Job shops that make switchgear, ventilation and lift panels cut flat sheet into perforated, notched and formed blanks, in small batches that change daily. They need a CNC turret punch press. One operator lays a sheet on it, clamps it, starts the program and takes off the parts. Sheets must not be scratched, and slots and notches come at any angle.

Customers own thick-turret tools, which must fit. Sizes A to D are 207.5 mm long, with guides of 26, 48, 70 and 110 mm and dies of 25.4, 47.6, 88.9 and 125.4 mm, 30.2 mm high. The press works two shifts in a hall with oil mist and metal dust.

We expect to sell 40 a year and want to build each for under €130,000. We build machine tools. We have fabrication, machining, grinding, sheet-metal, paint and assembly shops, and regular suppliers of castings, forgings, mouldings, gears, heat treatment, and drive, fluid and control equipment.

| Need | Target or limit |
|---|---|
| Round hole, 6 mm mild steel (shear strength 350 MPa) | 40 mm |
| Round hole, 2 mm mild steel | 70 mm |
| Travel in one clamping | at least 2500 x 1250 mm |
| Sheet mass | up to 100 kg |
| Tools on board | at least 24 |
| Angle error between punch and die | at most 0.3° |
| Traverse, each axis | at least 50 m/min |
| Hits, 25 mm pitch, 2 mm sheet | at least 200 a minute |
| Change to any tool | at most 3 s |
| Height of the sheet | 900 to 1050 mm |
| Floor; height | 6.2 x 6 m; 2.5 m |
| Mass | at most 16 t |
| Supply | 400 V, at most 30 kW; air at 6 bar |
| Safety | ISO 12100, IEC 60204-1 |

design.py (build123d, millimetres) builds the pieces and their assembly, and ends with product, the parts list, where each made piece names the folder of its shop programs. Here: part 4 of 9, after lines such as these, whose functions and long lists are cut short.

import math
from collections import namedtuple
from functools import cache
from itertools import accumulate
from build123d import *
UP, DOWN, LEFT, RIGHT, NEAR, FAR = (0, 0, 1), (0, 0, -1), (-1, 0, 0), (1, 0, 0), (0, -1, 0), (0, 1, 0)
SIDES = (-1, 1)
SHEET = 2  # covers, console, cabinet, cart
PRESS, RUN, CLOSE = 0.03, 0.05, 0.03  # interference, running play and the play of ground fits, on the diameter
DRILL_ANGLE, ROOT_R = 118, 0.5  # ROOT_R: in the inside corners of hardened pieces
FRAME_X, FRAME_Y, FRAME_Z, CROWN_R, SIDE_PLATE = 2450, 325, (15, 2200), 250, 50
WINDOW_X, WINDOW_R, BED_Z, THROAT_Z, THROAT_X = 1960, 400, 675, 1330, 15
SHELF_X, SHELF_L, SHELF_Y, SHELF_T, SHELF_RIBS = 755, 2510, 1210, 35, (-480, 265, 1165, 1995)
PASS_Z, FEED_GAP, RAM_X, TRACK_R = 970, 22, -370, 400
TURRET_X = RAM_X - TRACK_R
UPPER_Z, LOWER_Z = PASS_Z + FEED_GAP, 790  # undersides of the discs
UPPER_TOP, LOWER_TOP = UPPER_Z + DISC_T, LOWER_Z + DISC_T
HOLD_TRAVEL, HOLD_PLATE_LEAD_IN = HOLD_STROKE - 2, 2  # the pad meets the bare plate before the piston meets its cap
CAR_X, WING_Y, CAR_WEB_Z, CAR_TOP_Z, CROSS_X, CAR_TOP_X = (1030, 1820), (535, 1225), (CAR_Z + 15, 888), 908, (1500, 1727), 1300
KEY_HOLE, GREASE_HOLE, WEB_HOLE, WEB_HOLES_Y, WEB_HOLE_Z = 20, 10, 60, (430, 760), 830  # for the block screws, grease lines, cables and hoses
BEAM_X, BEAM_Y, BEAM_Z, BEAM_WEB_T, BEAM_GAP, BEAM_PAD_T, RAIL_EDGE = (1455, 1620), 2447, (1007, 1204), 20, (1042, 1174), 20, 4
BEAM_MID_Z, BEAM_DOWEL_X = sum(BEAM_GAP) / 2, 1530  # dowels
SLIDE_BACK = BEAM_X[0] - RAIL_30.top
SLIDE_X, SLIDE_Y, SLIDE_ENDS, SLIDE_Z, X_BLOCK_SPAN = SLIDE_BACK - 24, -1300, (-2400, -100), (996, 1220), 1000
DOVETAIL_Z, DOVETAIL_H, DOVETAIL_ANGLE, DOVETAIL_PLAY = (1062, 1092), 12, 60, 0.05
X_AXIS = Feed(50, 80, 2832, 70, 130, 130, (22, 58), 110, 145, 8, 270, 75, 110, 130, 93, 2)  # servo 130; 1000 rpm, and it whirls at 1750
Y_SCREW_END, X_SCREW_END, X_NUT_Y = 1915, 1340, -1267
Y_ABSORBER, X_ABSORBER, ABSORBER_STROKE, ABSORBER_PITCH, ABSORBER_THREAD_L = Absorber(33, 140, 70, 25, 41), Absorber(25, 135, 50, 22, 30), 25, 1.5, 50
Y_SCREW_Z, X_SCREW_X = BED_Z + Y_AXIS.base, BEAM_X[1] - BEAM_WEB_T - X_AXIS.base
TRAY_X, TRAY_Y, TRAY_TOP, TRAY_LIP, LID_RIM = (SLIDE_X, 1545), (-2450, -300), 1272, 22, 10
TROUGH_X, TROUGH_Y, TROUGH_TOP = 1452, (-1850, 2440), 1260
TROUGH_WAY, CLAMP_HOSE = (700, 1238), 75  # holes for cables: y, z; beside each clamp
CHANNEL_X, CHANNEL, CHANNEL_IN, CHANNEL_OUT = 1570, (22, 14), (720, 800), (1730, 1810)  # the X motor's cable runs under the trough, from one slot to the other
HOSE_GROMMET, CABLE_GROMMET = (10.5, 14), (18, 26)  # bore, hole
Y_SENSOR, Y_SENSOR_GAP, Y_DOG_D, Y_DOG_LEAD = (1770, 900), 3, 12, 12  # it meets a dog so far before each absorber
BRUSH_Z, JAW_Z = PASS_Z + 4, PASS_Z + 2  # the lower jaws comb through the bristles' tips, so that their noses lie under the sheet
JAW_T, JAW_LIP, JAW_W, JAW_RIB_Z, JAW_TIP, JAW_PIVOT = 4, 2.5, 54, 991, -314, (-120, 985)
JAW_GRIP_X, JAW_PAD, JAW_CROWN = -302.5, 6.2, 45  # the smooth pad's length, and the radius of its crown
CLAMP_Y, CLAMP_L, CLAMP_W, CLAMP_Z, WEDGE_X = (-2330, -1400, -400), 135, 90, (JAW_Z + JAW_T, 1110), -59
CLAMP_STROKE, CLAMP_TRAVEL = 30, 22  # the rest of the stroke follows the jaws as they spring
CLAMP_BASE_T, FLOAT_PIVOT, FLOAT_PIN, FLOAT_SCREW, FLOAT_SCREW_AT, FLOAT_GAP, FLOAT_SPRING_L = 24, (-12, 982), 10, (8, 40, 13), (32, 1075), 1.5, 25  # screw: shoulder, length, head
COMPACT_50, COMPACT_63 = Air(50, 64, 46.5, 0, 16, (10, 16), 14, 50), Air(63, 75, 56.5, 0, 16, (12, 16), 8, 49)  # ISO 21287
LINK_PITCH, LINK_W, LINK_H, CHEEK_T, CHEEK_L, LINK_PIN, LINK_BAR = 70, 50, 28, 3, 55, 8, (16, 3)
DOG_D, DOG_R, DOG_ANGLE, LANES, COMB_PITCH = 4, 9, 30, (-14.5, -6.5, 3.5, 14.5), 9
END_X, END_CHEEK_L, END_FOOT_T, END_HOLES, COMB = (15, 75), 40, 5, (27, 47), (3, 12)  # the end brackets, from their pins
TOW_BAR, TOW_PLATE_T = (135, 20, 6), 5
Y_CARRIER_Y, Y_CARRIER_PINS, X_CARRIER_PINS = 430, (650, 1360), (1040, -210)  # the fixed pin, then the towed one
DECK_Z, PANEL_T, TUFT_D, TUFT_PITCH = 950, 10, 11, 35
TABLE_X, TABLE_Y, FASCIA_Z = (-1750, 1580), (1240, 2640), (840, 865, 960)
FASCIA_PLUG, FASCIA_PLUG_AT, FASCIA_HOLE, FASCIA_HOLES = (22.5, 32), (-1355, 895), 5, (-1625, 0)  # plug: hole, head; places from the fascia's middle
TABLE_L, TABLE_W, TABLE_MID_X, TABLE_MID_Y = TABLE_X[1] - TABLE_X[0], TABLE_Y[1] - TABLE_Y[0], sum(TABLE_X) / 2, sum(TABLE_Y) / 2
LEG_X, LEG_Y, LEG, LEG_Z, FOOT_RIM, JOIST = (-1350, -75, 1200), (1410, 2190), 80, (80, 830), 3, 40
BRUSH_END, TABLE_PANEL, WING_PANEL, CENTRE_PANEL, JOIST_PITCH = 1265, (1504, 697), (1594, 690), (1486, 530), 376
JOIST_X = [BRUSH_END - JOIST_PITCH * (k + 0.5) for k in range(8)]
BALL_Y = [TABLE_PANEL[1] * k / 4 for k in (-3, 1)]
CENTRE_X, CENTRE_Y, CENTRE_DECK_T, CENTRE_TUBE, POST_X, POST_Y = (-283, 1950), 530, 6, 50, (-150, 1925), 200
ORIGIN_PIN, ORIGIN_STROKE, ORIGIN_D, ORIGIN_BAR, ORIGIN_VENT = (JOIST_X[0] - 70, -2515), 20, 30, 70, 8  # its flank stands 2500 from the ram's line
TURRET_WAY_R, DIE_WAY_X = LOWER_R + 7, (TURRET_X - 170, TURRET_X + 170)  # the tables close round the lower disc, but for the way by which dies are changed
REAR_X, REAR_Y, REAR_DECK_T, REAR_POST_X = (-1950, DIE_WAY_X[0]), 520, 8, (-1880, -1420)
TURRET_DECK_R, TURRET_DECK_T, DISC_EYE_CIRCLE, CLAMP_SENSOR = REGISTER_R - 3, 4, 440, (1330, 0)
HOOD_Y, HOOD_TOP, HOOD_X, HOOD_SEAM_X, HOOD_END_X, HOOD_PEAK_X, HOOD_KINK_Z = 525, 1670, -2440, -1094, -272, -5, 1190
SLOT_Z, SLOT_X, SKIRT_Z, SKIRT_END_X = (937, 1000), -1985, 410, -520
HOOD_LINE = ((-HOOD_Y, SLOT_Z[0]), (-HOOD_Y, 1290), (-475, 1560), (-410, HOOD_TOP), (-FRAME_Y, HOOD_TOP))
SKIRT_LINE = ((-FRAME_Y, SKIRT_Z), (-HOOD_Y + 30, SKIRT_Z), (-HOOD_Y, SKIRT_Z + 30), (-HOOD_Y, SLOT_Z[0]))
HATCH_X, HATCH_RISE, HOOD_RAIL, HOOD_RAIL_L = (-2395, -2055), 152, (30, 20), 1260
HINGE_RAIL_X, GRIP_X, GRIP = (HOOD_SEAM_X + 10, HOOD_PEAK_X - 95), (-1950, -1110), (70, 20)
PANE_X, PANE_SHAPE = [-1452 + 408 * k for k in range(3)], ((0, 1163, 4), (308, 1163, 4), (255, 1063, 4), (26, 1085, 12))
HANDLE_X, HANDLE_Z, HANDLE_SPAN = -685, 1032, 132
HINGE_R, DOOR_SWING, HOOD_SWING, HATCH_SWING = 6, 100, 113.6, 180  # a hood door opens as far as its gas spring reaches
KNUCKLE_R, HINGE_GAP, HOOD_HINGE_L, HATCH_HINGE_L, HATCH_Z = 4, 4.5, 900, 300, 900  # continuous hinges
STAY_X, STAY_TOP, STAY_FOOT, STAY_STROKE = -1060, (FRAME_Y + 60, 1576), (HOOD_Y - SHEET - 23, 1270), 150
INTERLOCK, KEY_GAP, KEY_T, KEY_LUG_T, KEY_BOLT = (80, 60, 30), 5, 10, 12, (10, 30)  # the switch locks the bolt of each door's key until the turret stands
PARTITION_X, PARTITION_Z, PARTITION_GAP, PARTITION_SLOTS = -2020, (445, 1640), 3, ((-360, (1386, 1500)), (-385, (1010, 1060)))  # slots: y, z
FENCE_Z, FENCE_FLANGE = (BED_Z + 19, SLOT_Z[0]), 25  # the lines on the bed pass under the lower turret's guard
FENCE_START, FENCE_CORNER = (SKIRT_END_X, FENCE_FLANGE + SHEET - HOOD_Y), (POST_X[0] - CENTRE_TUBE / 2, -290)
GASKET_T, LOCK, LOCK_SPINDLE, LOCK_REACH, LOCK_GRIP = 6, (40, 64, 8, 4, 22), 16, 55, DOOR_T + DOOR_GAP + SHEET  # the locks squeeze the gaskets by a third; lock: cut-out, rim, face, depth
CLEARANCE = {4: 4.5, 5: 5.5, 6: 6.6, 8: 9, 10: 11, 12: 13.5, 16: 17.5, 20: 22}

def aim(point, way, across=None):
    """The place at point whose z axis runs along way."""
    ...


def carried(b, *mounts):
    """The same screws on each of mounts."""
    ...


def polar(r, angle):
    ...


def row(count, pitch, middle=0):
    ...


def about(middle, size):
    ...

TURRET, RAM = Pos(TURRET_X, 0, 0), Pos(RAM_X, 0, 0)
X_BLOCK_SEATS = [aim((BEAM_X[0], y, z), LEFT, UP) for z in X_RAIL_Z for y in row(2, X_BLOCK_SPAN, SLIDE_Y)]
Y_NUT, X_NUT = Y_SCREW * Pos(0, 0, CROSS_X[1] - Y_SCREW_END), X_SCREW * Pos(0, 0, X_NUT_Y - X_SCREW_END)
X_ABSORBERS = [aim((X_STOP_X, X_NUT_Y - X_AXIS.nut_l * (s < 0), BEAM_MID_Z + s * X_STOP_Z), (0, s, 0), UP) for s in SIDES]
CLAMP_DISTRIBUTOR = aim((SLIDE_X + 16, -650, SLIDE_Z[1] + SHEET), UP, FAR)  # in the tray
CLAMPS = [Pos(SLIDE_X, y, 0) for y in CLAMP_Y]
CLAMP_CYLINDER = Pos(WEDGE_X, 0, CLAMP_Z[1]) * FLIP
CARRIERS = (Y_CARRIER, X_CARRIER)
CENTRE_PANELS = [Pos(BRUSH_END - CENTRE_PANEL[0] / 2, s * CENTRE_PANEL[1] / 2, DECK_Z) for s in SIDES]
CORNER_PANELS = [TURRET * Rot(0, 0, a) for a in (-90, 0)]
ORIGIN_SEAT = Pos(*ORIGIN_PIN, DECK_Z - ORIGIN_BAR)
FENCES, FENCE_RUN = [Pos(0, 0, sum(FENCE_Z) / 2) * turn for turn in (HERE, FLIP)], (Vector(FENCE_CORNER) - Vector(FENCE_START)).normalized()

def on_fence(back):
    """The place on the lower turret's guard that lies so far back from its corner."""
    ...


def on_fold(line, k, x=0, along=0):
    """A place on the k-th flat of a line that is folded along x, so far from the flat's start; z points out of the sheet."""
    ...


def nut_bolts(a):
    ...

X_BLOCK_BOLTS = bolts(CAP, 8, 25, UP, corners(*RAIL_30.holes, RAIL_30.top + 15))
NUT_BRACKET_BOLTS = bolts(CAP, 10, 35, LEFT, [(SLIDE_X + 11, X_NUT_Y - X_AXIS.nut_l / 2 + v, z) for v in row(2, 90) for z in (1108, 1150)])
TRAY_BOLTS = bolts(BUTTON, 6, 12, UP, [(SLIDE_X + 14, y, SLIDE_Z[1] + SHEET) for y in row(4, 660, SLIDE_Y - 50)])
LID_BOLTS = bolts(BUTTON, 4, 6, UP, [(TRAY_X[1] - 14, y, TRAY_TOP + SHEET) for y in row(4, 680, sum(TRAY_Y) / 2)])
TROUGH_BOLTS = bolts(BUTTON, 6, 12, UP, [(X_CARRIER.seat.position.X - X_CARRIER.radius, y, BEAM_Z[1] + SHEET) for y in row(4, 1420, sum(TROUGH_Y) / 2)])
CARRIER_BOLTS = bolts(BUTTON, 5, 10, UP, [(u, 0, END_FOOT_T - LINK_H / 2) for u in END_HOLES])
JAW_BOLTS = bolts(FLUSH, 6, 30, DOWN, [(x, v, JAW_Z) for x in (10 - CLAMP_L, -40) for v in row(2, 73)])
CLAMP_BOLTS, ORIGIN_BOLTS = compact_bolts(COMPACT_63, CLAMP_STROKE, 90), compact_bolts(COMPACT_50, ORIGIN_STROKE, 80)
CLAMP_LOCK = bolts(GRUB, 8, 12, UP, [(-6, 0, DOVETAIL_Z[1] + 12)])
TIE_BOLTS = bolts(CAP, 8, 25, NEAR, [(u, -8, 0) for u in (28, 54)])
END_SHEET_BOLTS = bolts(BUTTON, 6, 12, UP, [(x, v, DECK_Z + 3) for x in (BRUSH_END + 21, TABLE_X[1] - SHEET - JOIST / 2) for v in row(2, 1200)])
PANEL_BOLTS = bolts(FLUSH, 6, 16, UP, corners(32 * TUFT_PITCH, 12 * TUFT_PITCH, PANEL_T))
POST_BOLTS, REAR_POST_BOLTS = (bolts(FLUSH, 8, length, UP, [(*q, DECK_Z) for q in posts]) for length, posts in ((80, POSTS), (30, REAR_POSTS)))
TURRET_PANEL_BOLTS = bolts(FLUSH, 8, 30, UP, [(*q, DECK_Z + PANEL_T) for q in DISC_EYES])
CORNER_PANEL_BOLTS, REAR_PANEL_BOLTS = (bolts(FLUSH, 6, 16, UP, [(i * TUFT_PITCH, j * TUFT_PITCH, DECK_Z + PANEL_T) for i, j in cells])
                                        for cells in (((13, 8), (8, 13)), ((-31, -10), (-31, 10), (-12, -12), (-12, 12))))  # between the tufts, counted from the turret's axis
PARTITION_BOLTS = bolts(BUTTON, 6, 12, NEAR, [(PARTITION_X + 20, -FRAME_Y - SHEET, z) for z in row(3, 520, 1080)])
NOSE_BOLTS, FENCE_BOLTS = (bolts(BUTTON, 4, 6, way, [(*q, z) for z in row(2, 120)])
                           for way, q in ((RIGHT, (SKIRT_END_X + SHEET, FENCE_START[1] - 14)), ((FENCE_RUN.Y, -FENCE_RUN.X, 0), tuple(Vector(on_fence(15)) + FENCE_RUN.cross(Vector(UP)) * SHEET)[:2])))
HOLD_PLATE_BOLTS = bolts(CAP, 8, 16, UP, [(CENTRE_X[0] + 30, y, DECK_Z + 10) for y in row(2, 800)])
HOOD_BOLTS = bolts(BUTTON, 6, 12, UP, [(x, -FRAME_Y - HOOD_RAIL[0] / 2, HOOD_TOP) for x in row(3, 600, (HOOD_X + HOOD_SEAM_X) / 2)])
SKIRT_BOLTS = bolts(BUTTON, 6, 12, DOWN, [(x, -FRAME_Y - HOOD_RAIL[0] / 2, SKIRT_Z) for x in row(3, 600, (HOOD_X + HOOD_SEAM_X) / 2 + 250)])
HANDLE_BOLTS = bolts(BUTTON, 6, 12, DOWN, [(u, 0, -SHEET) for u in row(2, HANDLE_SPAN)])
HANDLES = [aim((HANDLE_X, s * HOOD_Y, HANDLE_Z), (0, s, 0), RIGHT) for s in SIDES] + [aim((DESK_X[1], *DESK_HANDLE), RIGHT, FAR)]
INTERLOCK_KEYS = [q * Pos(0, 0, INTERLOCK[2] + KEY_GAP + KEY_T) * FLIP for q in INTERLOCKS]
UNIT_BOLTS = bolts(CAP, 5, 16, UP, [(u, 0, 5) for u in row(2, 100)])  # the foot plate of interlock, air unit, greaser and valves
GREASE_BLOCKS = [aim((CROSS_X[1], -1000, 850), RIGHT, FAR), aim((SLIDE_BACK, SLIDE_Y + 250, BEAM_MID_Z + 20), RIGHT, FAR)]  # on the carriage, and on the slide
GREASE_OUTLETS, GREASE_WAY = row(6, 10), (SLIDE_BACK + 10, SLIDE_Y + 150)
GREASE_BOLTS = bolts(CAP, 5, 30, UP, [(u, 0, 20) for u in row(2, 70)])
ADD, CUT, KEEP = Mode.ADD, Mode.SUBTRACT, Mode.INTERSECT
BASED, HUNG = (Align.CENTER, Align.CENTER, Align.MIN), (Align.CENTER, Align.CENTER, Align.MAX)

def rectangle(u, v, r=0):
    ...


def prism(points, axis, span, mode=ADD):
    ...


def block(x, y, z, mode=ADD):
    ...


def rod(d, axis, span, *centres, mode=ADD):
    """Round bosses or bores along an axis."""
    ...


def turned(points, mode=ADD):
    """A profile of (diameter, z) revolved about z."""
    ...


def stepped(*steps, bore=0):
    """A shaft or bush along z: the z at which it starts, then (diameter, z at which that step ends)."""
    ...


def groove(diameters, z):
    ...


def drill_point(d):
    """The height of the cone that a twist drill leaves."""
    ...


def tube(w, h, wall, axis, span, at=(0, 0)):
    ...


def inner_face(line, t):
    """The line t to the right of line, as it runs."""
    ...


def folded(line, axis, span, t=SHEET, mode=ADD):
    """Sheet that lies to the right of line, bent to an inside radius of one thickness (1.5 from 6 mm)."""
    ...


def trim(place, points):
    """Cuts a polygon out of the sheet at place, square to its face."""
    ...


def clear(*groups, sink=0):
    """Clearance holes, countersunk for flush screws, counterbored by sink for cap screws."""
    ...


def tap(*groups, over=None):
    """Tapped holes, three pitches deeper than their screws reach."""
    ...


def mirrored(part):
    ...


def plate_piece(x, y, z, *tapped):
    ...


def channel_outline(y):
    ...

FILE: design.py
def make_cable_trough():
    with BuildPart() as p:
        folded([(BEAM_X[1], TROUGH_TOP), (BEAM_X[1], BEAM_Z[1]), (TROUGH_X, BEAM_Z[1])], "Y", TROUGH_Y)
        prism([(TROUGH_Y[0], TROUGH_TOP - 30), (TROUGH_Y[0] + 30, TROUGH_TOP), (TROUGH_Y[0], TROUGH_TOP)], "X", (TROUGH_X, BEAM_X[1]), CUT)
        prism(channel_outline(CHANNEL_IN), "Z", about(BEAM_Z[1], 10), CUT)
        rod(CABLE_GROMMET[1], "X", about(BEAM_X[1], 10), *[(s * TROUGH_WAY[0], TROUGH_WAY[1]) for s in SIDES], mode=CUT)
        clear(TROUGH_BOLTS)
    return p.part


def dovetail(x, play=0):
    (low, top), high = DOVETAIL_Z, DOVETAIL_H + play
    return [(x, top + play), (x - high, top + play), (x - high, low - play - high / math.tan(math.radians(DOVETAIL_ANGLE))), (x, low - play)]


def make_clamp_slide():
    with BuildPart() as p:
        block((SLIDE_X, SLIDE_BACK), SLIDE_ENDS, SLIDE_Z)
        prism(dovetail(SLIDE_X), "Y", SLIDE_ENDS)
        clear(carried(X_BLOCK_BOLTS, *X_BLOCK_SEATS), NUT_BRACKET_BOLTS, sink=11)
        tap(TRAY_BOLTS, carried(GREASE_BOLTS, GREASE_BLOCKS[1]), carried(UNIT_BOLTS, CLAMP_DISTRIBUTOR))
    return p.part


def make_nut_bracket():
    y = (X_NUT_Y - X_AXIS.nut_l, X_NUT_Y)
    with BuildPart() as p:
        block((SLIDE_BACK, X_SCREW_X + 58), y, about(BEAM_MID_Z, 122))
        rod(X_AXIS.nut + RUN, "Y", y, (X_SCREW_X, BEAM_MID_Z), mode=CUT)
        tap(NUT_BRACKET_BOLTS, carried(nut_bolts(X_AXIS), X_NUT))
        with Locations(*X_ABSORBERS):
            Cylinder(X_ABSORBER.d / 2, X_AXIS.nut_l, align=HUNG, mode=CUT)  # M25 x 1.5
            with Locations((0, 0, -ABSORBER_THREAD_L)):
                Cylinder(X_ABSORBER.d / 2 + 0.5, X_AXIS.nut_l, align=HUNG, mode=CUT)
    return p.part


def make_slide_tray():
    with BuildPart() as p:
        folded([(TRAY_X[1] - TRAY_LIP, TRAY_TOP), (TRAY_X[1], TRAY_TOP), (TRAY_X[1], SLIDE_Z[1]), (TRAY_X[0], SLIDE_Z[1]), (TRAY_X[0], TRAY_TOP)], "Y", TRAY_Y)
        for y in row(4, 430, sum(TRAY_Y) / 2):  # drain slots
            for x in TRAY_X:
                block(about(x, 20), about(y, 5), about(SLIDE_Z[1], 20), CUT)
        rod(HOSE_GROMMET[1], "X", about(TRAY_X[0], 10), *[(y - CLAMP_HOSE, TROUGH_WAY[1]) for y in CLAMP_Y], mode=CUT)
        rod(GREASE_HOLE, "Z", about(SLIDE_Z[1], 10), GREASE_WAY, mode=CUT)
        clear(TRAY_BOLTS, carried(UNIT_BOLTS, CLAMP_DISTRIBUTOR))
        tap(LID_BOLTS)
    return p.part


def make_tray_lid():
    with BuildPart() as p:
        prism(rectangle((TRAY_X[0], TRAY_X[1] + LID_RIM), (TRAY_Y[0] - LID_RIM, TRAY_Y[1]), 3), "Z", (TRAY_TOP, TRAY_TOP + SHEET))
        clear(LID_BOLTS)
    return p.part


def make_grommet(bore, hole):
    with BuildPart() as p:
        turned([(bore, 2), (hole + 4, 2, 1), (hole + 4, 0), (hole, 0), (hole, -SHEET), (hole + 1.4, -SHEET), (hole - 1, -SHEET - 3), (bore, -SHEET - 3)])
    return p.part


def make_tray_end():
    with BuildPart() as p:
        prism(rectangle((TRAY_X[0] + SHEET, TRAY_X[1] - SHEET), (SLIDE_Z[1] + SHEET, TRAY_TOP - SHEET), SHEET), "Y", (TRAY_Y[0], TRAY_Y[0] + SHEET))
    return p.part


# Cable carriers: each link turns on the pins of the one before; a dog in a slot stops it when straight and at the bend's radius
def link_bend(c):
    return 2 * math.degrees(math.asin(LINK_PITCH / 2 / c.radius))


def link_poses(c, travel=0):
    """The bore and the slope of each link. The pins lie on two straights and the half circle that rolls between them."""
    def track(s):
        turn = min(max(s - centre, 0) / c.radius, math.pi)
        return min(s, centre, 2 * centre + math.pi * c.radius - s) + c.radius * math.sin(turn), c.radius * (1 - math.cos(turn))

    centre = (c.links * LINK_PITCH - math.pi * c.radius + c.tow + travel) / 2
    while True:
        s, pins = 0, [(0, 0)]
        for _ in range(c.links):
            while abs(short := LINK_PITCH - math.dist(track(s), pins[-1])) > 1e-7:
                s += short
            pins.append(track(s))
        if abs(short := c.tow + travel - pins[-1][0]) < 1e-5:
            return [(a, math.degrees(math.atan2(b[1] - a[1], b[0] - a[0]))) for a, b in zip(pins, pins[1:])]
        centre += short / 2


def link_seats(c):
    return [c.seat * Pos(x, 0, z) * Rot(0, -slope, 0) for (x, z), slope in link_poses(c)]


def link_angles(c, travel=0):
    """How far each link is turned against the one before."""
    slopes = [slope for _, slope in link_poses(c, travel)]
    return [b - a for a, b in zip([0, *slopes], slopes)]


def link_bodies(c):
    return [f"{c.axis} link {k + 1}" for k in range(c.links)]


def cheeks(inset, pin, end):
    for s in SIDES:
        y = (s * (LINK_W / 2 - inset), s * (LINK_W / 2 - inset - CHEEK_T))
        block((pin, end), y, about(0, LINK_H))
        rod(LINK_H, "Y", y, (pin, 0))


def outer_cheeks(length, bend):
    cheeks(0, 0, length)
    with BuildSketch(Plane.XZ) as s:
        with BuildLine() as sweep_of_dog:
            CenterArc((0, 0), DOG_R, DOG_ANGLE - bend, bend)
        SlotArc(sweep_of_dog.wire(), DOG_D + RUN)
        Circle((LINK_PIN + RUN) / 2)
    extrude(s.sketch, LINK_W / 2, both=True, mode=CUT)


def inner_cheeks(pin, way):
    """The next link lies toward way."""
    cheeks(CHEEK_T + RUN, pin, pin - way * (CHEEK_L if way > 0 else END_CHEEK_L))
    u, v = polar(DOG_R, DOG_ANGLE)
    for s in SIDES:
        y = (s * LINK_W / 2, s * (LINK_W / 2 - 2 * CHEEK_T))
        rod(LINK_PIN, "Y", y, (pin, 0))
        rod(DOG_D, "Y", y, (pin + way * u, v))


def make_link(c):
    with BuildPart() as p:
        outer_cheeks(CHEEK_L, link_bend(c))
        inner_cheeks(LINK_PITCH, 1)
        block(about(LINK_PITCH / 2, LINK_BAR[0]), about(0, LINK_W), about(0, LINK_H))
        block((0, LINK_PITCH), about(0, LINK_W - 4 * CHEEK_T - 2 * RUN), about(0, LINK_H - 2 * LINK_BAR[1]), CUT)
    return p.part


def end_foot():
    """Each line is tied to a tooth of the comb."""
    z = (-LINK_H / 2, END_FOOT_T - LINK_H / 2)
    block(END_X, about(0, LINK_W), z)
    for v in row(len(LANES) + 1, COMB_PITCH):
        block((END_X[1] - COMB[1], END_X[1]), about(v, COMB[0]), z, CUT)
    clear(CARRIER_BOLTS)


def make_fixed_end():
    with BuildPart() as p:
        inner_cheeks(0, -1)
        end_foot()
    return p.part


def make_towed_end():
    with BuildPart() as p:
        outer_cheeks(END_CHEEK_L, max(map(link_bend, CARRIERS)))
        end_foot()
    return p.part


def make_tow_plate():
    return plate_piece((END_X[0], CROSS_X[0] - Y_CARRIER_PINS[1]), about(0, LINK_W), (-LINK_H / 2 - TOW_PLATE_T, -LINK_H / 2), CARRIER_BOLTS)


def make_carrier_bar():  # one on the trough's wall, one on the tray's floor
    length, width, thick = TOW_BAR
    return plate_piece((END_X[0], END_X[0] + length), about(0, width), (-LINK_H / 2 - thick, -LINK_H / 2), CARRIER_BOLTS)


def make_y_sensor():
    with BuildPart() as p:
        stepped(BED_Z + Y_DOG_D + Y_SENSOR_GAP - CAR_WEB_Z[0], (12, 14), (9, 24))
        prism([polar(17 / math.sqrt(3), 60 * k) for k in range(6)], "Z", (0, 4))
    return p.part


# Sheet clamp: a double-acting cylinder drives a 10 degree wedge behind a roller on the jaw's arm, which grips with 2.6 to 3 kN; a spring opens the jaw.
# The clamp floats on a pin in its base: a spring just carries it, and it sinks with the sheet as far as the dies' tops.
JAW_HUB, JAW_PIN, JAW_SPRING_X, JAW_SPRING_SEAT, WEDGE_BACK, WEDGE_ANGLE, WEDGE_L = 36, (10, 55), -147, (9, 13), -35, 10, 42
ROLLER, ROLLER_AT, ROLLER_PIN_L, ARM_R = (8, 24, 15), (-83, 1068), 35, 10  # track roller NATV 8
JAW_STEP_X, JAW_STEP_R, JAW_GRIP_Z, JAW_HUB_R, JAW_CHANNEL, JAW_EASE, JAW_RAMP = JAW_TIP + 18, 0.2, JAW_Z + JAW_LIP, 2, JAW_W + 3, 0.5, (6, 0.6)  # ramp: length, and the land left at the nose
JAW_BITE_Z = JAW_GRIP_Z + 0.1
JAW_BACK = ((-93, 1056, 20), (-132, 1010, 20), (-137, 996, 7), (-150, 996, 7), (-157, 990, 7), (JAW_STEP_X, 984.5))  # on a sheet of 6.35 it passes under the upper disc
CLAMP_BROW = ((-95, 1062), (-CLAMP_L, 1030))  # clears the index motor
FLOAT_SCREWS = [aim((-CLAMP_BASE_T, s * FLOAT_SCREW_AT[0], FLOAT_SCREW_AT[1]), LEFT) for s in SIDES]  # the first is the stop, the second holds the spring
FLOAT_HOLE, FLOAT_SINK, FLOAT_FLOORS = 11, 17, (FLOAT_SCREW[1] - FLOAT_GAP, FLOAT_SCREW[1] - FLOAT_SPRING_L)
FLOAT_ANGLE = round(math.degrees(FLOAT_GAP / (FLOAT_SCREW_AT[1] + FLOAT_SCREW[2] / 2 - FLOAT_PIVOT[1])), 2)
ROLLER_FLOOR, WEDGE_TOP = ROLLER_AT[1] - ROLLER[1] / 2 - 2, CLAMP_Z[1] - COMPACT_63.nose - CLAMP_TRAVEL


def make_clamp_base():
    front, foot, knee, top = -CLAMP_BASE_T, JAW_Z + 1, JAW_RIB_Z + 1, CLAMP_Z[1] - 2
    with BuildPart() as p:
        prism([(0, foot), (0, top), (front, top), (front, knee), (front + 3, foot)], "Y", about(0, CLAMP_W))
        for s in SIDES:
            block((front, 0), (s * (JAW_CHANNEL - RUN) / 2, s * CLAMP_W), (foot, knee), CUT)
        prism(dovetail(0, DOVETAIL_PLAY), "Y", about(0, CLAMP_W), CUT)
        rod(FLOAT_PIN, "Y", about(0, CLAMP_W), FLOAT_PIVOT, mode=CUT)
        rod(6, "X", (front, 0), *[tuple(q.position)[1:] for q in FLOAT_SCREWS], mode=CUT)  # M6
        rod(CLAMP_LOCK.d, "Z", (sum(DOVETAIL_Z) / 2, top), tuple(CLAMP_LOCK.places[0].position)[:2], mode=CUT)  # M8
    return p.part


def make_clamp_body():
    back, foot = -CLAMP_BASE_T, CLAMP_Z[0] + 0.2  # it stands on the lower jaw's ribs
    with BuildPart() as p:
        prism([(-CLAMP_L, foot), (back, foot), (back, CLAMP_Z[1]), (CLAMP_BROW[0][0], CLAMP_Z[1]), (*CLAMP_BROW[0], 12), CLAMP_BROW[1]], "Y", about(0, CLAMP_W))
        block((-CLAMP_L, WEDGE_BACK), about(0, JAW_HUB + 0.2), CLAMP_Z, CUT)
        for s in SIDES:
            block((-CLAMP_L, 0), (s * (JAW_CHANNEL / 2 - 0.2), s * CLAMP_W), (CLAMP_Z[0], JAW_RIB_Z), CUT)
        rod(JAW_PIN[0], "Y", about(0, CLAMP_W), JAW_PIVOT, mode=CUT)
        for seat, floor in zip(FLOAT_SCREWS, FLOAT_FLOORS):
            rod(FLOAT_HOLE, "X", (-CLAMP_L, back), tuple(seat.position)[1:], mode=CUT)
            rod(FLOAT_SINK, "X", (-CLAMP_L, back - floor), tuple(seat.position)[1:], mode=CUT)
        tap(JAW_BOLTS, carried(CLAMP_BOLTS, CLAMP_CYLINDER))
    return p.part


def make_lower_jaw():  # a channel, low enough to pass between the discs; the sheet runs up its ramp and stops against its step, and its eased sides ride over the dies
    (run, land), half = JAW_RAMP, CLAMP_W / 2
    with BuildPart() as p:
        prism([(JAW_TIP, JAW_Z), (0, JAW_Z), (0, JAW_RIB_Z), (JAW_STEP_X, JAW_RIB_Z), (JAW_STEP_X, JAW_GRIP_Z, JAW_STEP_R), (JAW_TIP + run, JAW_GRIP_Z), (JAW_TIP, JAW_Z + land)], "Y", (-half, half))
        prism([(-half, JAW_Z, -JAW_EASE), (half, JAW_Z, -JAW_EASE), (half, JAW_RIB_Z), (-half, JAW_RIB_Z)], "X", (JAW_TIP, 0), KEEP)
        prism(rectangle(about(0, JAW_CHANNEL), (CLAMP_Z[0], JAW_RIB_Z + 1), ROOT_R), "X", (JAW_TIP, 0), CUT)
        prism(rectangle((-CLAMP_BASE_T - 2, 10), about(0, JAW_CHANNEL), 4), "Z", (JAW_Z, JAW_RIB_Z), CUT)  # the base's tongue
        rod(FLOAT_PIN + CLOSE, "Y", (-half, half), FLOAT_PIVOT, mode=CUT)
        clear(JAW_BOLTS)
    return p.part


def make_upper_jaw():  # its pad is crowned, so that no edge bears when a thick sheet tilts it; in front it slopes up as a lead-in
    (front, rear), under, nose = about(JAW_GRIP_X, JAW_PAD), CLAMP_Z[0] + 1, JAW_TIP + 2
    (chest, back), top = about(ROLLER_AT[0], 2 * ARM_R), ROLLER_AT[1] + ARM_R
    with BuildPart() as p:
        prism([(front, JAW_BITE_Z + 0.11), (JAW_GRIP_X, JAW_BITE_Z - 0.09, JAW_CROWN), (rear, JAW_BITE_Z + 0.11), (rear + under - JAW_BITE_Z, under, 7), (JAW_PIVOT[0] + 20, under, 12), (back, 1030, 20), (back, top, ARM_R - 1), (chest, top, ARM_R - 1), *JAW_BACK,
               (nose, JAW_BITE_Z + front - nose, 1)], "Y", about(0, JAW_W))
        for s in SIDES:
            prism(rectangle((-CLAMP_L - 4, 0), (s * JAW_HUB / 2, s * JAW_W), JAW_HUB_R), "Z", CLAMP_Z, CUT)
        prism(rectangle(about(0, ROLLER[2] + 0.2), (ROLLER_FLOOR, top + 1), ROOT_R), "X", (-CLAMP_L, 0), CUT)
        rod(JAW_PIN[0] + RUN, "Y", about(0, JAW_HUB), JAW_PIVOT, mode=CUT)
        rod(ROLLER[0], "Y", about(0, JAW_HUB), ROLLER_AT, mode=CUT)
        rod(JAW_SPRING_SEAT[0], "Z", (CLAMP_Z[0], CLAMP_Z[0] + JAW_SPRING_SEAT[1]), (JAW_SPRING_X, 0), mode=CUT)
        fillet(p.edges(Select.LAST).sort_by(Axis.Z)[-1], ROOT_R)
    return p.part


def wedge_face(z):
    return ROLLER_AT[0] + ROLLER[1] / 2 / math.cos(math.radians(WEDGE_ANGLE)) + (ROLLER_AT[1] - z) * math.tan(math.radians(WEDGE_ANGLE)), z


def across_clamps(at, length):
    """The seats of a pin or roller that lies across each clamp."""
    return [c * aim((at[0], -length / 2, at[1]), FAR) for c in CLAMPS]


def make_clamp_wedge():
    d, floor, tip = COMPACT_63.thread[0], WEDGE_TOP - 22, WEDGE_TOP - WEDGE_L
    with BuildPart() as p:
        prism([wedge_face(WEDGE_TOP), wedge_face(tip), (WEDGE_BACK - RUN, tip, -1), (WEDGE_BACK - RUN, WEDGE_TOP, -1)], "Y", about(0, JAW_HUB))
        rod(d, "Z", (floor, WEDGE_TOP), (WEDGE_X, 0), mode=CUT)
        with Locations((WEDGE_X, 0, floor)):
            Cone(0, d / 2, drill_point(d), align=HUNG, mode=CUT)
    return p.part


# Tables
def make_brush_panel(size, seats, screws=None):
    """Tufts of nylon on a square grid, left out round each ball unit or screw."""
    tufts = [(u, v) for u in row((size[0] + 5) // TUFT_PITCH, TUFT_PITCH) for v in row(size[1] // TUFT_PITCH, TUFT_PITCH) if all(math.dist((u, v), s) > (14 if screws else 30) for s in seats)]
    with BuildPart() as p:
        Box(size[0] - 1, size[1] - 1, PANEL_T, align=BASED)
        clear(screws) if screws else rod(9, "Z", (0, PANEL_T), *seats, mode=CUT)
        with Locations(*[(u, v, PANEL_T) for u, v in tufts]):
            Cylinder(TUFT_D / 2, BRUSH_Z - DECK_Z - PANEL_T, align=BASED)
    return p.part


@cache
def make_table_panel():
    return make_brush_panel(TABLE_PANEL, [(u, -s * TABLE_PANEL[1] / 4) for u, s in zip(row(4, JOIST_PITCH), SIDES * 2)])


def make_origin_panel():
    with BuildPart() as p:
        add(make_table_panel())
        rod(50, "Z", (0, 30), (ORIGIN_PIN[0] - BRUSH_END + TABLE_PANEL[0] / 2, ORIGIN_PIN[1] + TABLE_MID_Y + TABLE_PANEL[1] / 2), mode=CUT)
    return p.part


def make_screwed_panel(size):
    return make_brush_panel(size, [(q.position.X, q.position.Y) for q in PANEL_BOLTS.places], PANEL_BOLTS)


def turret_tufts(screws, fits):
    """The tufts of a panel that is drawn about the turret's axis."""
    grid = row(70, TUFT_PITCH)
    clear(screws)
    rod(TUFT_D, "Z", (DECK_Z + PANEL_T, BRUSH_Z), *[(u, v) for u in grid for v in grid if fits(u, v) and all(math.dist((u, v), tuple(q.position)[:2]) > 16 for q in screws.places)])


def make_turret_panel():
    with BuildPart() as p:
        rod(2 * TURRET_DECK_R, "Z", (DECK_Z, DECK_Z + PANEL_T))
        turret_tufts(TURRET_PANEL_BOLTS, lambda u, v: math.hypot(u, v) < TURRET_DECK_R - TUFT_D)
    return p.part


def make_rim_panel(span, y, screws):
    """A panel between two x that is cut to the lower disc's rim."""
    x = [v - TURRET_X for v in span]
    with BuildPart() as p:
        block(x, y, (DECK_Z, DECK_Z + PANEL_T))
        rod(2 * TURRET_WAY_R, "Z", (DECK_Z, BRUSH_Z), mode=CUT)
        turret_tufts(screws, lambda u, v: math.hypot(u, v) > TURRET_WAY_R + TUFT_D and all(min(ends) + TUFT_D < w < max(ends) - TUFT_D for w, ends in ((u, x), (v, y))))
    return p.part


def make_corner_panel():
    span = (DIE_WAY_X[1], CENTRE_X[0] - 1)
    return make_rim_panel(span, [x - TURRET_X for x in span], CORNER_PANEL_BOLTS)


def make_rear_panel():
    return make_rim_panel(REAR_X, about(0, 2 * REAR_Y), REAR_PANEL_BOLTS)


def make_turret_deck():
    with BuildPart() as p:
        rod(2 * TURRET_DECK_R, "Z", (DECK_Z - TURRET_DECK_T, DECK_Z))
        clear(TURRET_PANEL_BOLTS)
    return p.part


def make_rear_deck():
    z = (DECK_Z - REAR_DECK_T, DECK_Z)
    with BuildPart() as p:
        block(REAR_X, about(0, 2 * REAR_Y), z)
        rod(2 * TURRET_WAY_R, "Z", z, (TURRET_X, 0), mode=CUT)
        tap(carried(REAR_PANEL_BOLTS, TURRET))
        clear(REAR_POST_BOLTS)
    return p.part


def make_ball_unit():
    with BuildPart() as p:
        stepped(-PANEL_T - 8, (8, 0), (44, 3), (30, 6))
        with Locations((0, 0, PASS_Z - DECK_Z - PANEL_T - 8)):
            Sphere(8, arc_size1=0, align=BASED)
    return p.part


JOIST_L, EDGE_L = TABLE_W - 2 * (SHEET + JOIST), TABLE_L - 2 * SHEET


def make_table_joist():
    with BuildPart() as p:
        tube(JOIST, JOIST, 4, "Y", about(0, JOIST_L), (0, DECK_Z - JOIST / 2))
        rod(8, "Z", (DECK_Z - 4, DECK_Z), *[(0, v) for v in BALL_Y], mode=CUT)  # M8
    return p.part


def make_table_end_joist():
    with BuildPart() as p:
        tube(JOIST, JOIST, 4, "Y", about(0, JOIST_L), (0, DECK_Z - JOIST / 2))
        rod(6, "Z", (DECK_Z - 4, DECK_Z), *[(0, q.position.Y) for q in END_SHEET_BOLTS.places[:2]], mode=CUT)  # M6
    return p.part


def make_table_edge_tube():
    with BuildPart() as p:
        tube(JOIST, JOIST, 4, "X", about(0, EDGE_L), (SHEET + JOIST / 2, DECK_Z - JOIST / 2))
    return p.part


def make_table_bearer():
    with BuildPart() as p:
        tube(LEG, LEG, 3, "X", about(TABLE_MID_X, EDGE_L - 60), (0, LEG_Z[1] + LEG / 2))
    return p.part


def make_table_leg():
    with BuildPart() as p:
        tube(LEG, LEG, 3, "Z", (LEG_Z[0] + FOOT_RIM, LEG_Z[1]))
    return p.part


def make_levelling_foot():
    with BuildPart() as p:
        turned([(0, 0), (66, 0), (66, 20, 6), (44, 26), (40, 38, 4), (20, 42), (20, 140), (0, 140)])
        prism([polar(17.3, 60 * k) for k in range(6)], "Z", (LEG_Z[0] - 16, LEG_Z[0]))
        prism(rectangle(about(0, LEG), about(0, LEG), 6), "Z", (LEG_Z[0], LEG_Z[0] + FOOT_RIM))
        prism(rectangle(about(0, LEG - 6), about(0, LEG - 6), 3), "Z", (LEG_Z[0], LEG_Z[0] + 45))
    return p.part


FASCIA_LINE = [(FASCIA_Z[1] - FASCIA_Z[0], FASCIA_Z[0]), (0, FASCIA_Z[1]), (0, FASCIA_Z[2])]


def fascia(length):
    (low, knee, _), line, half = FASCIA_Z, FASCIA_LINE, length / 2
    with BuildPart() as p:
        folded(line, "X", about(0, length))
        for s in SIDES:  # the lower flange is mitred
            block((s * (half - SHEET), s * half), (0, 40), (low, knee + 3), CUT)
            trim(on_fold(line, 0), [(s * (half - SHEET), math.dist(*line[:2]) - SHEET), (s * (half - SHEET - knee + low), -SHEET), (s * (half - SHEET), -SHEET)])
    return p.part


def make_front_fascia():
    with BuildPart() as p:
        add(fascia(TABLE_L - 2 * SHEET))
        rod(FASCIA_PLUG[0], "Y", about(0, 10), FASCIA_PLUG_AT, mode=CUT)
        with Locations(*[on_fold(FASCIA_LINE, 0, x, 12) for x in FASCIA_HOLES]):
            Cylinder(FASCIA_HOLE / 2, 3 * SHEET, mode=CUT)
    return p.part


def make_blanking_plug():
    hole, head = FASCIA_PLUG
    with BuildPart() as p:
        turned([(0, -8), (hole - 2, -8), (hole + 1, -SHEET), (hole, -SHEET), (hole, 0), (head, 0), (head, 3, 2), (0, 3)])
    return p.part


def make_end_fascia():
    return fascia(TABLE_W - 2 * SHEET)


def make_table_end_sheet():
    with BuildPart() as p:
        block((BRUSH_END, TABLE_X[1] - SHEET - 1), about(0, TABLE_W - 2 * SHEET - 2), (DECK_Z, DECK_Z + 3))
        clear(END_SHEET_BOLTS)
    return p.part


def make_table_tie():
    with BuildPart() as p:
        folded([(0, SHELF_Y - LEG_Y[0] - 20), (0, 0), (68, 0)], "Z", about(0, 24), 8)
        clear(TIE_BOLTS)
    return p.part


CENTRE_TUBE_Z = DECK_Z - CENTRE_DECK_T - CENTRE_TUBE / 2


def make_centre_deck():
    z = (DECK_Z - CENTRE_DECK_T, DECK_Z)
    with BuildPart() as p:
        block((DIE_WAY_X[1], CENTRE_X[1]), about(0, 2 * CENTRE_Y), z)
        rod(2 * TURRET_WAY_R, "Z", z, (TURRET_X, 0), mode=CUT)
        rod(18, "Z", z, CLAMP_SENSOR, mode=CUT)  # M18 x 1
        tap(carried(PANEL_BOLTS, *CENTRE_PANELS), HOLD_PLATE_BOLTS, carried(CORNER_PANEL_BOLTS, *CORNER_PANELS))
        clear(POST_BOLTS)
    return p.part


def make_clamp_sensor():  # the clamps pass over it after each setting, and the control keeps the tools off them
    with BuildPart() as p:
        stepped(-32, (12, -26), (18, PASS_Z - DECK_Z - 4))
        prism([polar(24 / math.sqrt(3), 60 * k) for k in range(6)], "Z", (0, 4))
    return p.part


def make_centre_side_tube():
    with BuildPart() as p:
        tube(CENTRE_TUBE, CENTRE_TUBE, 3, "X", (POST_X[0] - CENTRE_TUBE / 2, CENTRE_X[1]), (0, CENTRE_TUBE_Z))
    return p.part


def make_centre_cross_tube():
    with BuildPart() as p:
        tube(CENTRE_TUBE, CENTRE_TUBE, 3, "Y", about(0, 2 * (CENTRE_Y - CENTRE_TUBE)), (0, CENTRE_TUBE_Z))
        rod(CLEARANCE[POST_BOLTS.d], "Z", about(CENTRE_TUBE_Z, CENTRE_TUBE), *[(0, s * POST_Y) for s in SIDES], mode=CUT)
    return p.part


def deck_post(foot, top):  # screwed in with a tommy bar
    with BuildPart() as p:
        turned([(0, foot - 24), (16, foot - 24, -1.5), (16, foot), (40, foot, -1), (40, top, -1), (0, top)])  # M16
        groove((13, 17), (foot - 4, foot))
        rod(POST_BOLTS.d, "Z", (top - 29, top), mode=CUT)
        rod(10, "X", about(0, 40), (0, top - 48), mode=CUT)
    return p.part


def make_table_post():
    return deck_post(BED_Z, CENTRE_TUBE_Z - CENTRE_TUBE / 2)


def make_rear_post():
    return deck_post(BED_Z, DECK_Z - REAR_DECK_T)


def make_turret_post():
    return deck_post(LOWER_TOP, DECK_Z - TURRET_DECK_T)


def make_hold_down_plate():
    with BuildPart() as p:
        block((CENTRE_X[0], CENTRE_X[0] + 60), about(0, 2 * CENTRE_Y), (DECK_Z, PASS_Z))
        chamfer(p.edges().filter_by(Axis.Y).group_by(Axis.Z)[-1], HOLD_PLATE_LEAD_IN)
        clear(HOLD_PLATE_BOLTS, sink=10)
    return p.part


def make_origin_plate():  # its bore guides the pin and takes the sheet's blow
    with BuildPart() as p:
        block((-ORIGIN_BAR / 2, JOIST_X[0] - JOIST / 2 - ORIGIN_PIN[0]), about(0, ORIGIN_BAR), (0, ORIGIN_BAR))
        rod(ORIGIN_D, "Z", (0, ORIGIN_BAR), mode=CUT)
        rod(ORIGIN_VENT, "X", (-ORIGIN_BAR / 2, 0), (0, ORIGIN_VENT), mode=CUT)
        tap(ORIGIN_BOLTS)
    return p.part


def make_origin_pin():
    low, top, (d, length) = COMPACT_50.nose, BRUSH_Z - 5 - ORIGIN_SEAT.position.Z, COMPACT_50.thread
    with BuildPart() as p:
        turned([(d, low), (ORIGIN_D - RUN, low, -1), (ORIGIN_D - RUN, top, -2), (0, top), (0, low + length + 6 + drill_point(d)), (d, low + length + 6)])
    return p.part


# Hoods: drawn for the near side; the far ones are their mirror images
HOOD_INSIDE = inner_face(HOOD_LINE, SHEET)[0]
HOOD_END_LINE = ((HOOD_END_X, SLOT_Z[1]), (HOOD_END_X, HOOD_KINK_Z), (HOOD_PEAK_X, HOOD_TOP))
HOOD_SPAN_Y, HOOD_HINGE_Y = (-HOOD_Y - 5, -FRAME_Y), FRAME_Y + HOOD_RAIL[0] + 1
HOOD_SLANT = math.atan2(HOOD_PEAK_X - HOOD_END_X, HOOD_TOP - HOOD_KINK_Z)


def windows(*places):
    for x in places:
        prism([(x + u, z, r) for u, z, r in PANE_SHAPE], "Y", about(-HOOD_Y, 10), CUT)


def fixed_hood(hatch):
    with BuildPart() as p:
        folded(HOOD_LINE, "X", (HOOD_X, HOOD_SEAM_X - 1))
        prism([(SLOT_X, SLOT_Z[0] - 1), (SLOT_X, SLOT_Z[1], 60), (0, SLOT_Z[1]), (0, SLOT_Z[0] - 1)], "Y", HOOD_SPAN_Y, CUT)
        windows(PANE_X[0])
        if hatch:
            trim(on_fold(HOOD_LINE, 0), rectangle(HATCH_X, (0, math.dist(*HOOD_LINE[:2]))))
            trim(on_fold(HOOD_LINE, 1), rectangle(HATCH_X, (0, HATCH_RISE)))
        clear(HOOD_BOLTS)
    return p.part


def make_near_hood():
    return fixed_hood(True)


def make_far_hood():
    return mirrored(fixed_hood(False))

def make_near_hood_door():
    line = [(-HOOD_Y, SLOT_Z[1]), *HOOD_LINE[1:-1], (-HOOD_HINGE_Y - HINGE_GAP, HOOD_TOP)]
    with BuildPart() as p:
        folded(line, "X", (HOOD_SEAM_X + 1, HOOD_PEAK_X - 3))
        for k, (a, b) in enumerate(zip(line, line[1:-1])):
            heights = sorted({a[1], b[1], *[HOOD_KINK_Z] * (k == 0)})
            edge = [(HOOD_END_X + max(0, z - HOOD_KINK_Z) * math.tan(HOOD_SLANT), (z - a[1]) / (b[1] - a[1]) * math.dist(a, b)) for z in heights]
            trim(on_fold(line, k), [*edge, (10, edge[-1][1]), (10, 0)])
        windows(*PANE_X[1:])
        clear(carried(HANDLE_BOLTS, HANDLES[0]))
    return p.part


def make_far_hood_door():
    return mirrored(make_near_hood_door())


def make_near_door_end():
    side, slope = HOOD_INSIDE[0][0], aim((HOOD_END_X, 0, HOOD_KINK_Z), (math.cos(HOOD_SLANT), 0, -math.sin(HOOD_SLANT)), FAR)
    edge = [(y, (z - HOOD_KINK_Z - SHEET * math.sin(HOOD_SLANT)) / math.cos(HOOD_SLANT)) for y, z in HOOD_INSIDE[1:]]
    with BuildPart() as p:
        folded(HOOD_END_LINE[::-1], "Y", (side, -FRAME_Y - 3))
        trim(slope, [(side - 5, 50), (side, 50), *[(*q, 2 * SHEET) for q in edge[:-1]], edge[-1], (-FRAME_Y, 600), (side - 5, 600)])
    return p.part


def make_far_door_end():
    return mirrored(make_near_door_end())


def make_hood_end():
    with BuildPart() as p:
        prism([HOOD_INSIDE[0], *[(*q, SHEET) for q in HOOD_INSIDE[1:-1]], HOOD_INSIDE[-1], (-FRAME_Y, SLOT_Z[0])], "X", about(0, SHEET))
    return p.part


GRIPS = [on_fold(SKIRT_LINE, 1, x, 21) for x in GRIP_X]


def skirt(hatch):
    with BuildPart() as p:
        folded(SKIRT_LINE, "X", (HOOD_X, SKIRT_END_X))
        for seat in GRIPS:
            trim(seat, rectangle(*(about(0, size) for size in GRIP)))
        if hatch:
            block(HATCH_X, HOOD_SPAN_Y, (HATCH_Z - HINGE_GAP, SLOT_Z[0]), CUT)
        clear(SKIRT_BOLTS)
    return p.part


def make_near_skirt():
    return skirt(True)


def make_far_skirt():
    return mirrored(skirt(False))


def make_skirt_end():
    inside = inner_face(SKIRT_LINE, SHEET)[0]
    with BuildPart() as p:
        prism([inside[0], (*inside[1], SHEET), (*inside[2], SHEET), inside[3], (-FRAME_Y, SLOT_Z[0])], "X", about(0, SHEET))
    return p.part


def make_skirt_nose():
    with BuildPart() as p:
        add(make_skirt_end())
        block(about(0, 10), (-430, -FRAME_Y), (LOWER_Z - 10, SLOT_Z[0]), CUT)  # the lower disc turns through here
        tap(carried(NOSE_BOLTS, Pos(SHEET / 2 - SKIRT_END_X, 0, 0) * FENCES[0]))
    return p.part


def make_guard_wall():  # with two panels, it shuts the lower turret and its chain in between the skirts
    near = [FENCE_CORNER, on_fence(FENCE_FLANGE)]
    with BuildPart() as p:
        folded([(x, -y) for x, y in near[::-1]] + near, "Z", FENCE_Z)
        tap(carried(FENCE_BOLTS, *FENCES))
    return p.part


def make_guard_panel():
    with BuildPart() as p:
        folded([(SKIRT_END_X, SHEET - HOOD_Y), FENCE_START, on_fence(4)], "Z", about(0, FENCE_Z[1] - FENCE_Z[0]))
        clear(NOSE_BOLTS, FENCE_BOLTS)
    return p.part


def make_partition():  # shuts the space behind the hatch off from the turret; its slots pass the lines, but no hand
    top, foot = PARTITION_Z[1], -FRAME_Y
    (side, _), (_, knee), (y1, z1), (y2, z2) = inner_face(HOOD_LINE, SHEET + PARTITION_GAP)[0][:4]
    with BuildPart() as p:
        folded([(PARTITION_X, side), (PARTITION_X, foot), (PARTITION_X + 35, foot)], "Z", PARTITION_Z)
        prism([(side, knee), (y1, z1), (y1 + (y2 - y1) * (top - z1) / (z2 - z1), top), (side, top)], "X", about(PARTITION_X, 10), CUT)
        for y, z in PARTITION_SLOTS:
            prism(rectangle(about(y, 18), z, 8), "X", about(PARTITION_X, 10), CUT)
        clear(PARTITION_BOLTS)
    return p.part


def make_hood_rail():
    with BuildPart() as p:
        Box(HOOD_RAIL_L, *HOOD_RAIL)
        rod(6, "Z", about(0, HOOD_RAIL[1]), *[(u, 0) for u in row(3, 600)], mode=CUT)
    return p.part


def make_hinge_rail():
    return plate_piece(HINGE_RAIL_X, about(0, HOOD_RAIL[0]), (HOOD_TOP - KNUCKLE_R - HOOD_RAIL[1], HOOD_TOP - KNUCKLE_R))


LATCH_RISE = HATCH_RISE - 42
LATCH = on_fold(HOOD_LINE, 1, sum(HATCH_X) / 2, LATCH_RISE)


def lock_holes(*seats):
    for seat in seats:
        trim(seat, rectangle(about(0, LOCK[0]), about(0, LOCK[1])))


def make_hatch():
    top = on_fold(HOOD_LINE, 1, 0, HATCH_RISE - 1.5).position
    with BuildPart() as p:
        folded([(-HOOD_Y, HATCH_Z + HINGE_GAP), HOOD_LINE[1], (top.Y, top.Z)], "X", (HATCH_X[0] + 1.5, HATCH_X[1] - 1.5))
        lock_holes(LATCH)
    return p.part


def make_door_stop():
    return plate_piece((-44, 16), about(0, 40), about(0, 12))


def make_pane():
    with BuildPart() as p:
        prism(rectangle((-14, 322), (1050, 1176), 6), "Y", about(0, 4))
    return p.part


def make_snap_in(w, h, rim, face, depth, pocket=0):
    """A bought unit that snaps into a cut-out w x h in 2 mm sheet; z is out of the sheet."""
    with BuildPart() as p:
        prism(rectangle(about(0, w + 2 * rim), about(0, h + 2 * rim), 4), "Z", (0, face))
        block(about(0, w), about(0, h), (-depth, 0))
        block(about(0, w + 1), about(0, h / 3), (-SHEET - 3, -SHEET))
        for v in row(pocket, (h - 10) / max(pocket, 1)):
            block(about(0, w - 12), about(v, 0.55 * (h - 10) / pocket), (face - 3, face), CUT)
    return p.part


def make_latch():
    """A lug on the spindle runs in a quarter pocket in its back."""
    depth = LOCK[4]
    with BuildPart() as p:
        add(make_snap_in(*LOCK, 1))
        rod(LOCK_SPINDLE + 0.2, "Z", (-depth, LOCK[3]), mode=CUT)
        prism([(2, -2), (2, 14), (-14, 14, 13), (-14, -2)], "Z", (-depth, 4.2 - depth), CUT)
    return p.part


def make_latch_cam():  # wing, lock barrel and tongue; locked, the tongue points along y
    floor, depth, tongue = LOCK[3] - 2.9, LOCK[4], (-LOCK_GRIP - 4, -LOCK_GRIP)
    with BuildPart() as p:
        stepped(tongue[0], (LOCK_SPINDLE, floor), (22, LOCK[3]))
        prism(rectangle(about(0, 7), about(0, 24), 3), "Z", (LOCK[3], LOCK[3] + 6))
        block(about(0, 1.5), about(0, 9), (0, LOCK[3] + 6), CUT)
        block(about(0, 4), (0, 12), (-depth, 4 - depth))
        prism([(-LOCK_SPINDLE / 2, 0), (LOCK_SPINDLE / 2, 0), (LOCK_SPINDLE / 2, LOCK_REACH, 4), (-LOCK_SPINDLE / 2, LOCK_REACH, 4)], "Z", tongue)
        for s in SIDES:  # its eased edges draw the door in
            prism([(s * 3, tongue[1]), (s * 9, tongue[1]), (s * 9, tongue[1] - 3)], "Y", (LOCK[1] / 2, LOCK_REACH), CUT)
    return p.part


def make_latch_keeper():
    edge = HATCH_RISE - LATCH_RISE + 1
    return plate_piece(about(0, 40), (edge, edge + 20), (-LOCK_GRIP, -SHEET))


def make_handle():
    with BuildPart() as p:
        half = HANDLE_SPAN / 2
        prism([(-half - 12, 0), (-half - 12, 38, 16), (half + 12, 38, 16), (half + 12, 0), (half - 10, 0), (half - 10, 24, 8), (10 - half, 24, 8), (10 - half, 0)], "Y", about(0, 20))
        tap(HANDLE_BOLTS)
    return p.part


def make_bar_handle():
    with BuildPart() as p:
        rod(20, "X", about(0, HANDLE_SPAN), (0, 36))
        for x in row(2, HANDLE_SPAN):
            with Locations((x, 0, 0)):
                Cylinder(12, 36, align=BASED)
            rod(34, "X", about(x, 30), (0, 36))
        tap(HANDLE_BOLTS)
    return p.part


def make_hinge_leaf(fixed):
    """A weld-on butt hinge along z whose leaves lie on y = 0; the door meets the noses of its knuckles at DOOR_SWING."""
    with BuildPart() as p:
        if fixed:
            block((-24, -HINGE_R - 0.5), (0, 3), (-30, 30))
            for z in ((-30, -15.1), (15.1, 30)):
                block((-10, 0), (0, 3), z)
                rod(2 * HINGE_R, "Z", z, (0, HINGE_R))
                prism([(q.X, q.Y + HINGE_R) for q in (Vector(u, v).rotate(Axis.Z, DOOR_SWING) for u, v in ((1, -HINGE_R), (13, -HINGE_R), (13, -2), (1, HINGE_R - 1)))], "Z", z)
            rod(6, "Z", (-30, 30), (0, HINGE_R))
        else:
            block((0, 24), (0, 3), (-15, 15))
            block((HINGE_R + 8, 24), (0, 3), (-30, 30))
            rod(2 * HINGE_R, "Z", (-15, 15), (0, HINGE_R))
            rod(6 + RUN, "Z", (-15, 15), (0, HINGE_R), mode=CUT)
    return p.part


def make_continuous_hinge(length, s):
    """One leaf of a hinge about z, the fixed one (s = -1) with the pin. It is welded behind sheet whose face is y = 0."""
    pitch, back = length / 15, (-2 * SHEET, -SHEET)
    with BuildPart() as p:
        block((s * HINGE_GAP, s * 22), back, about(0, length))
        for z in row(7 + (s < 0), 2 * pitch):
            rod(2 * KNUCKLE_R, "Z", about(z, pitch - 0.1))
            block((s, s * HINGE_GAP), back, about(z, pitch - 0.1))
        rod(KNUCKLE_R + RUN * (s > 0), "Z", about(0, length), mode=CUT if s > 0 else ADD)
    return p.part


STAY_L = math.dist(STAY_TOP, STAY_FOOT)
STAYS = [aim((STAY_X, s * STAY_TOP[0], STAY_TOP[1]), (0, s * (STAY_FOOT[0] - STAY_TOP[0]), STAY_FOOT[1] - STAY_TOP[1]), RIGHT) for s in SIDES]


def make_stay_bracket():
    with BuildPart() as p:
        folded([(110, FRAME_Y - STAY_TOP[0]), (6.2, FRAME_Y - STAY_TOP[0]), (6.2, 14)], "Z", about(0, 44), 8)
        rod(6, "X", (6.2, 15), mode=CUT)  # M6
    return p.part


def make_stay_lug():
    foot = STAY_FOOT[0] + SHEET - HOOD_Y
    with BuildPart() as p:
        prism([(foot, -18), (10, -10, 9), (10, 10, 9), (foot, 18)], "X", (6.2, 18.2))
        rod(6, "X", (6.2, 18.2), mode=CUT)  # M6
    return p.part


def make_key_lug():
    (x, y, z), ((y0, z0), (y1, z1)) = INTERLOCK_KEYS[0].position, HOOD_INSIDE[1:3]
    foot = [(y0 + (y1 - y0) * (v - z0) / (z1 - z0), v) for v in (z, z - 40)]
    with BuildPart() as p:
        prism([(y, z - 12), (y, z + 12), *foot], "X", about(x, KEY_LUG_T))
        rod(5, "Y", (y - 13, y), (x, z), mode=CUT)  # M5
    return p.part


def make_gas_spring_tube():
    with BuildPart() as p:
        stepped(6, (10, 32), (22, STAY_STROKE + 70))
        rod(18, "X", (-6, 6))
        rod(8 + RUN, "X", (-6, 6), mode=CUT)
        rod(18, "Z", (40, STAY_STROKE + 60), mode=CUT)
        rod(10 + RUN, "Z", (STAY_STROKE + 60, STAY_STROKE + 70), mode=CUT)
    return p.part


def make_gas_spring_rod():
    with BuildPart() as p:
        stepped(44, (17.9, 60), (10, STAY_L - 6))
        rod(18, "X", (-6, 6), (0, STAY_L))
        rod(8 + RUN, "X", (-6, 6), (0, STAY_L), mode=CUT)
    return p.part
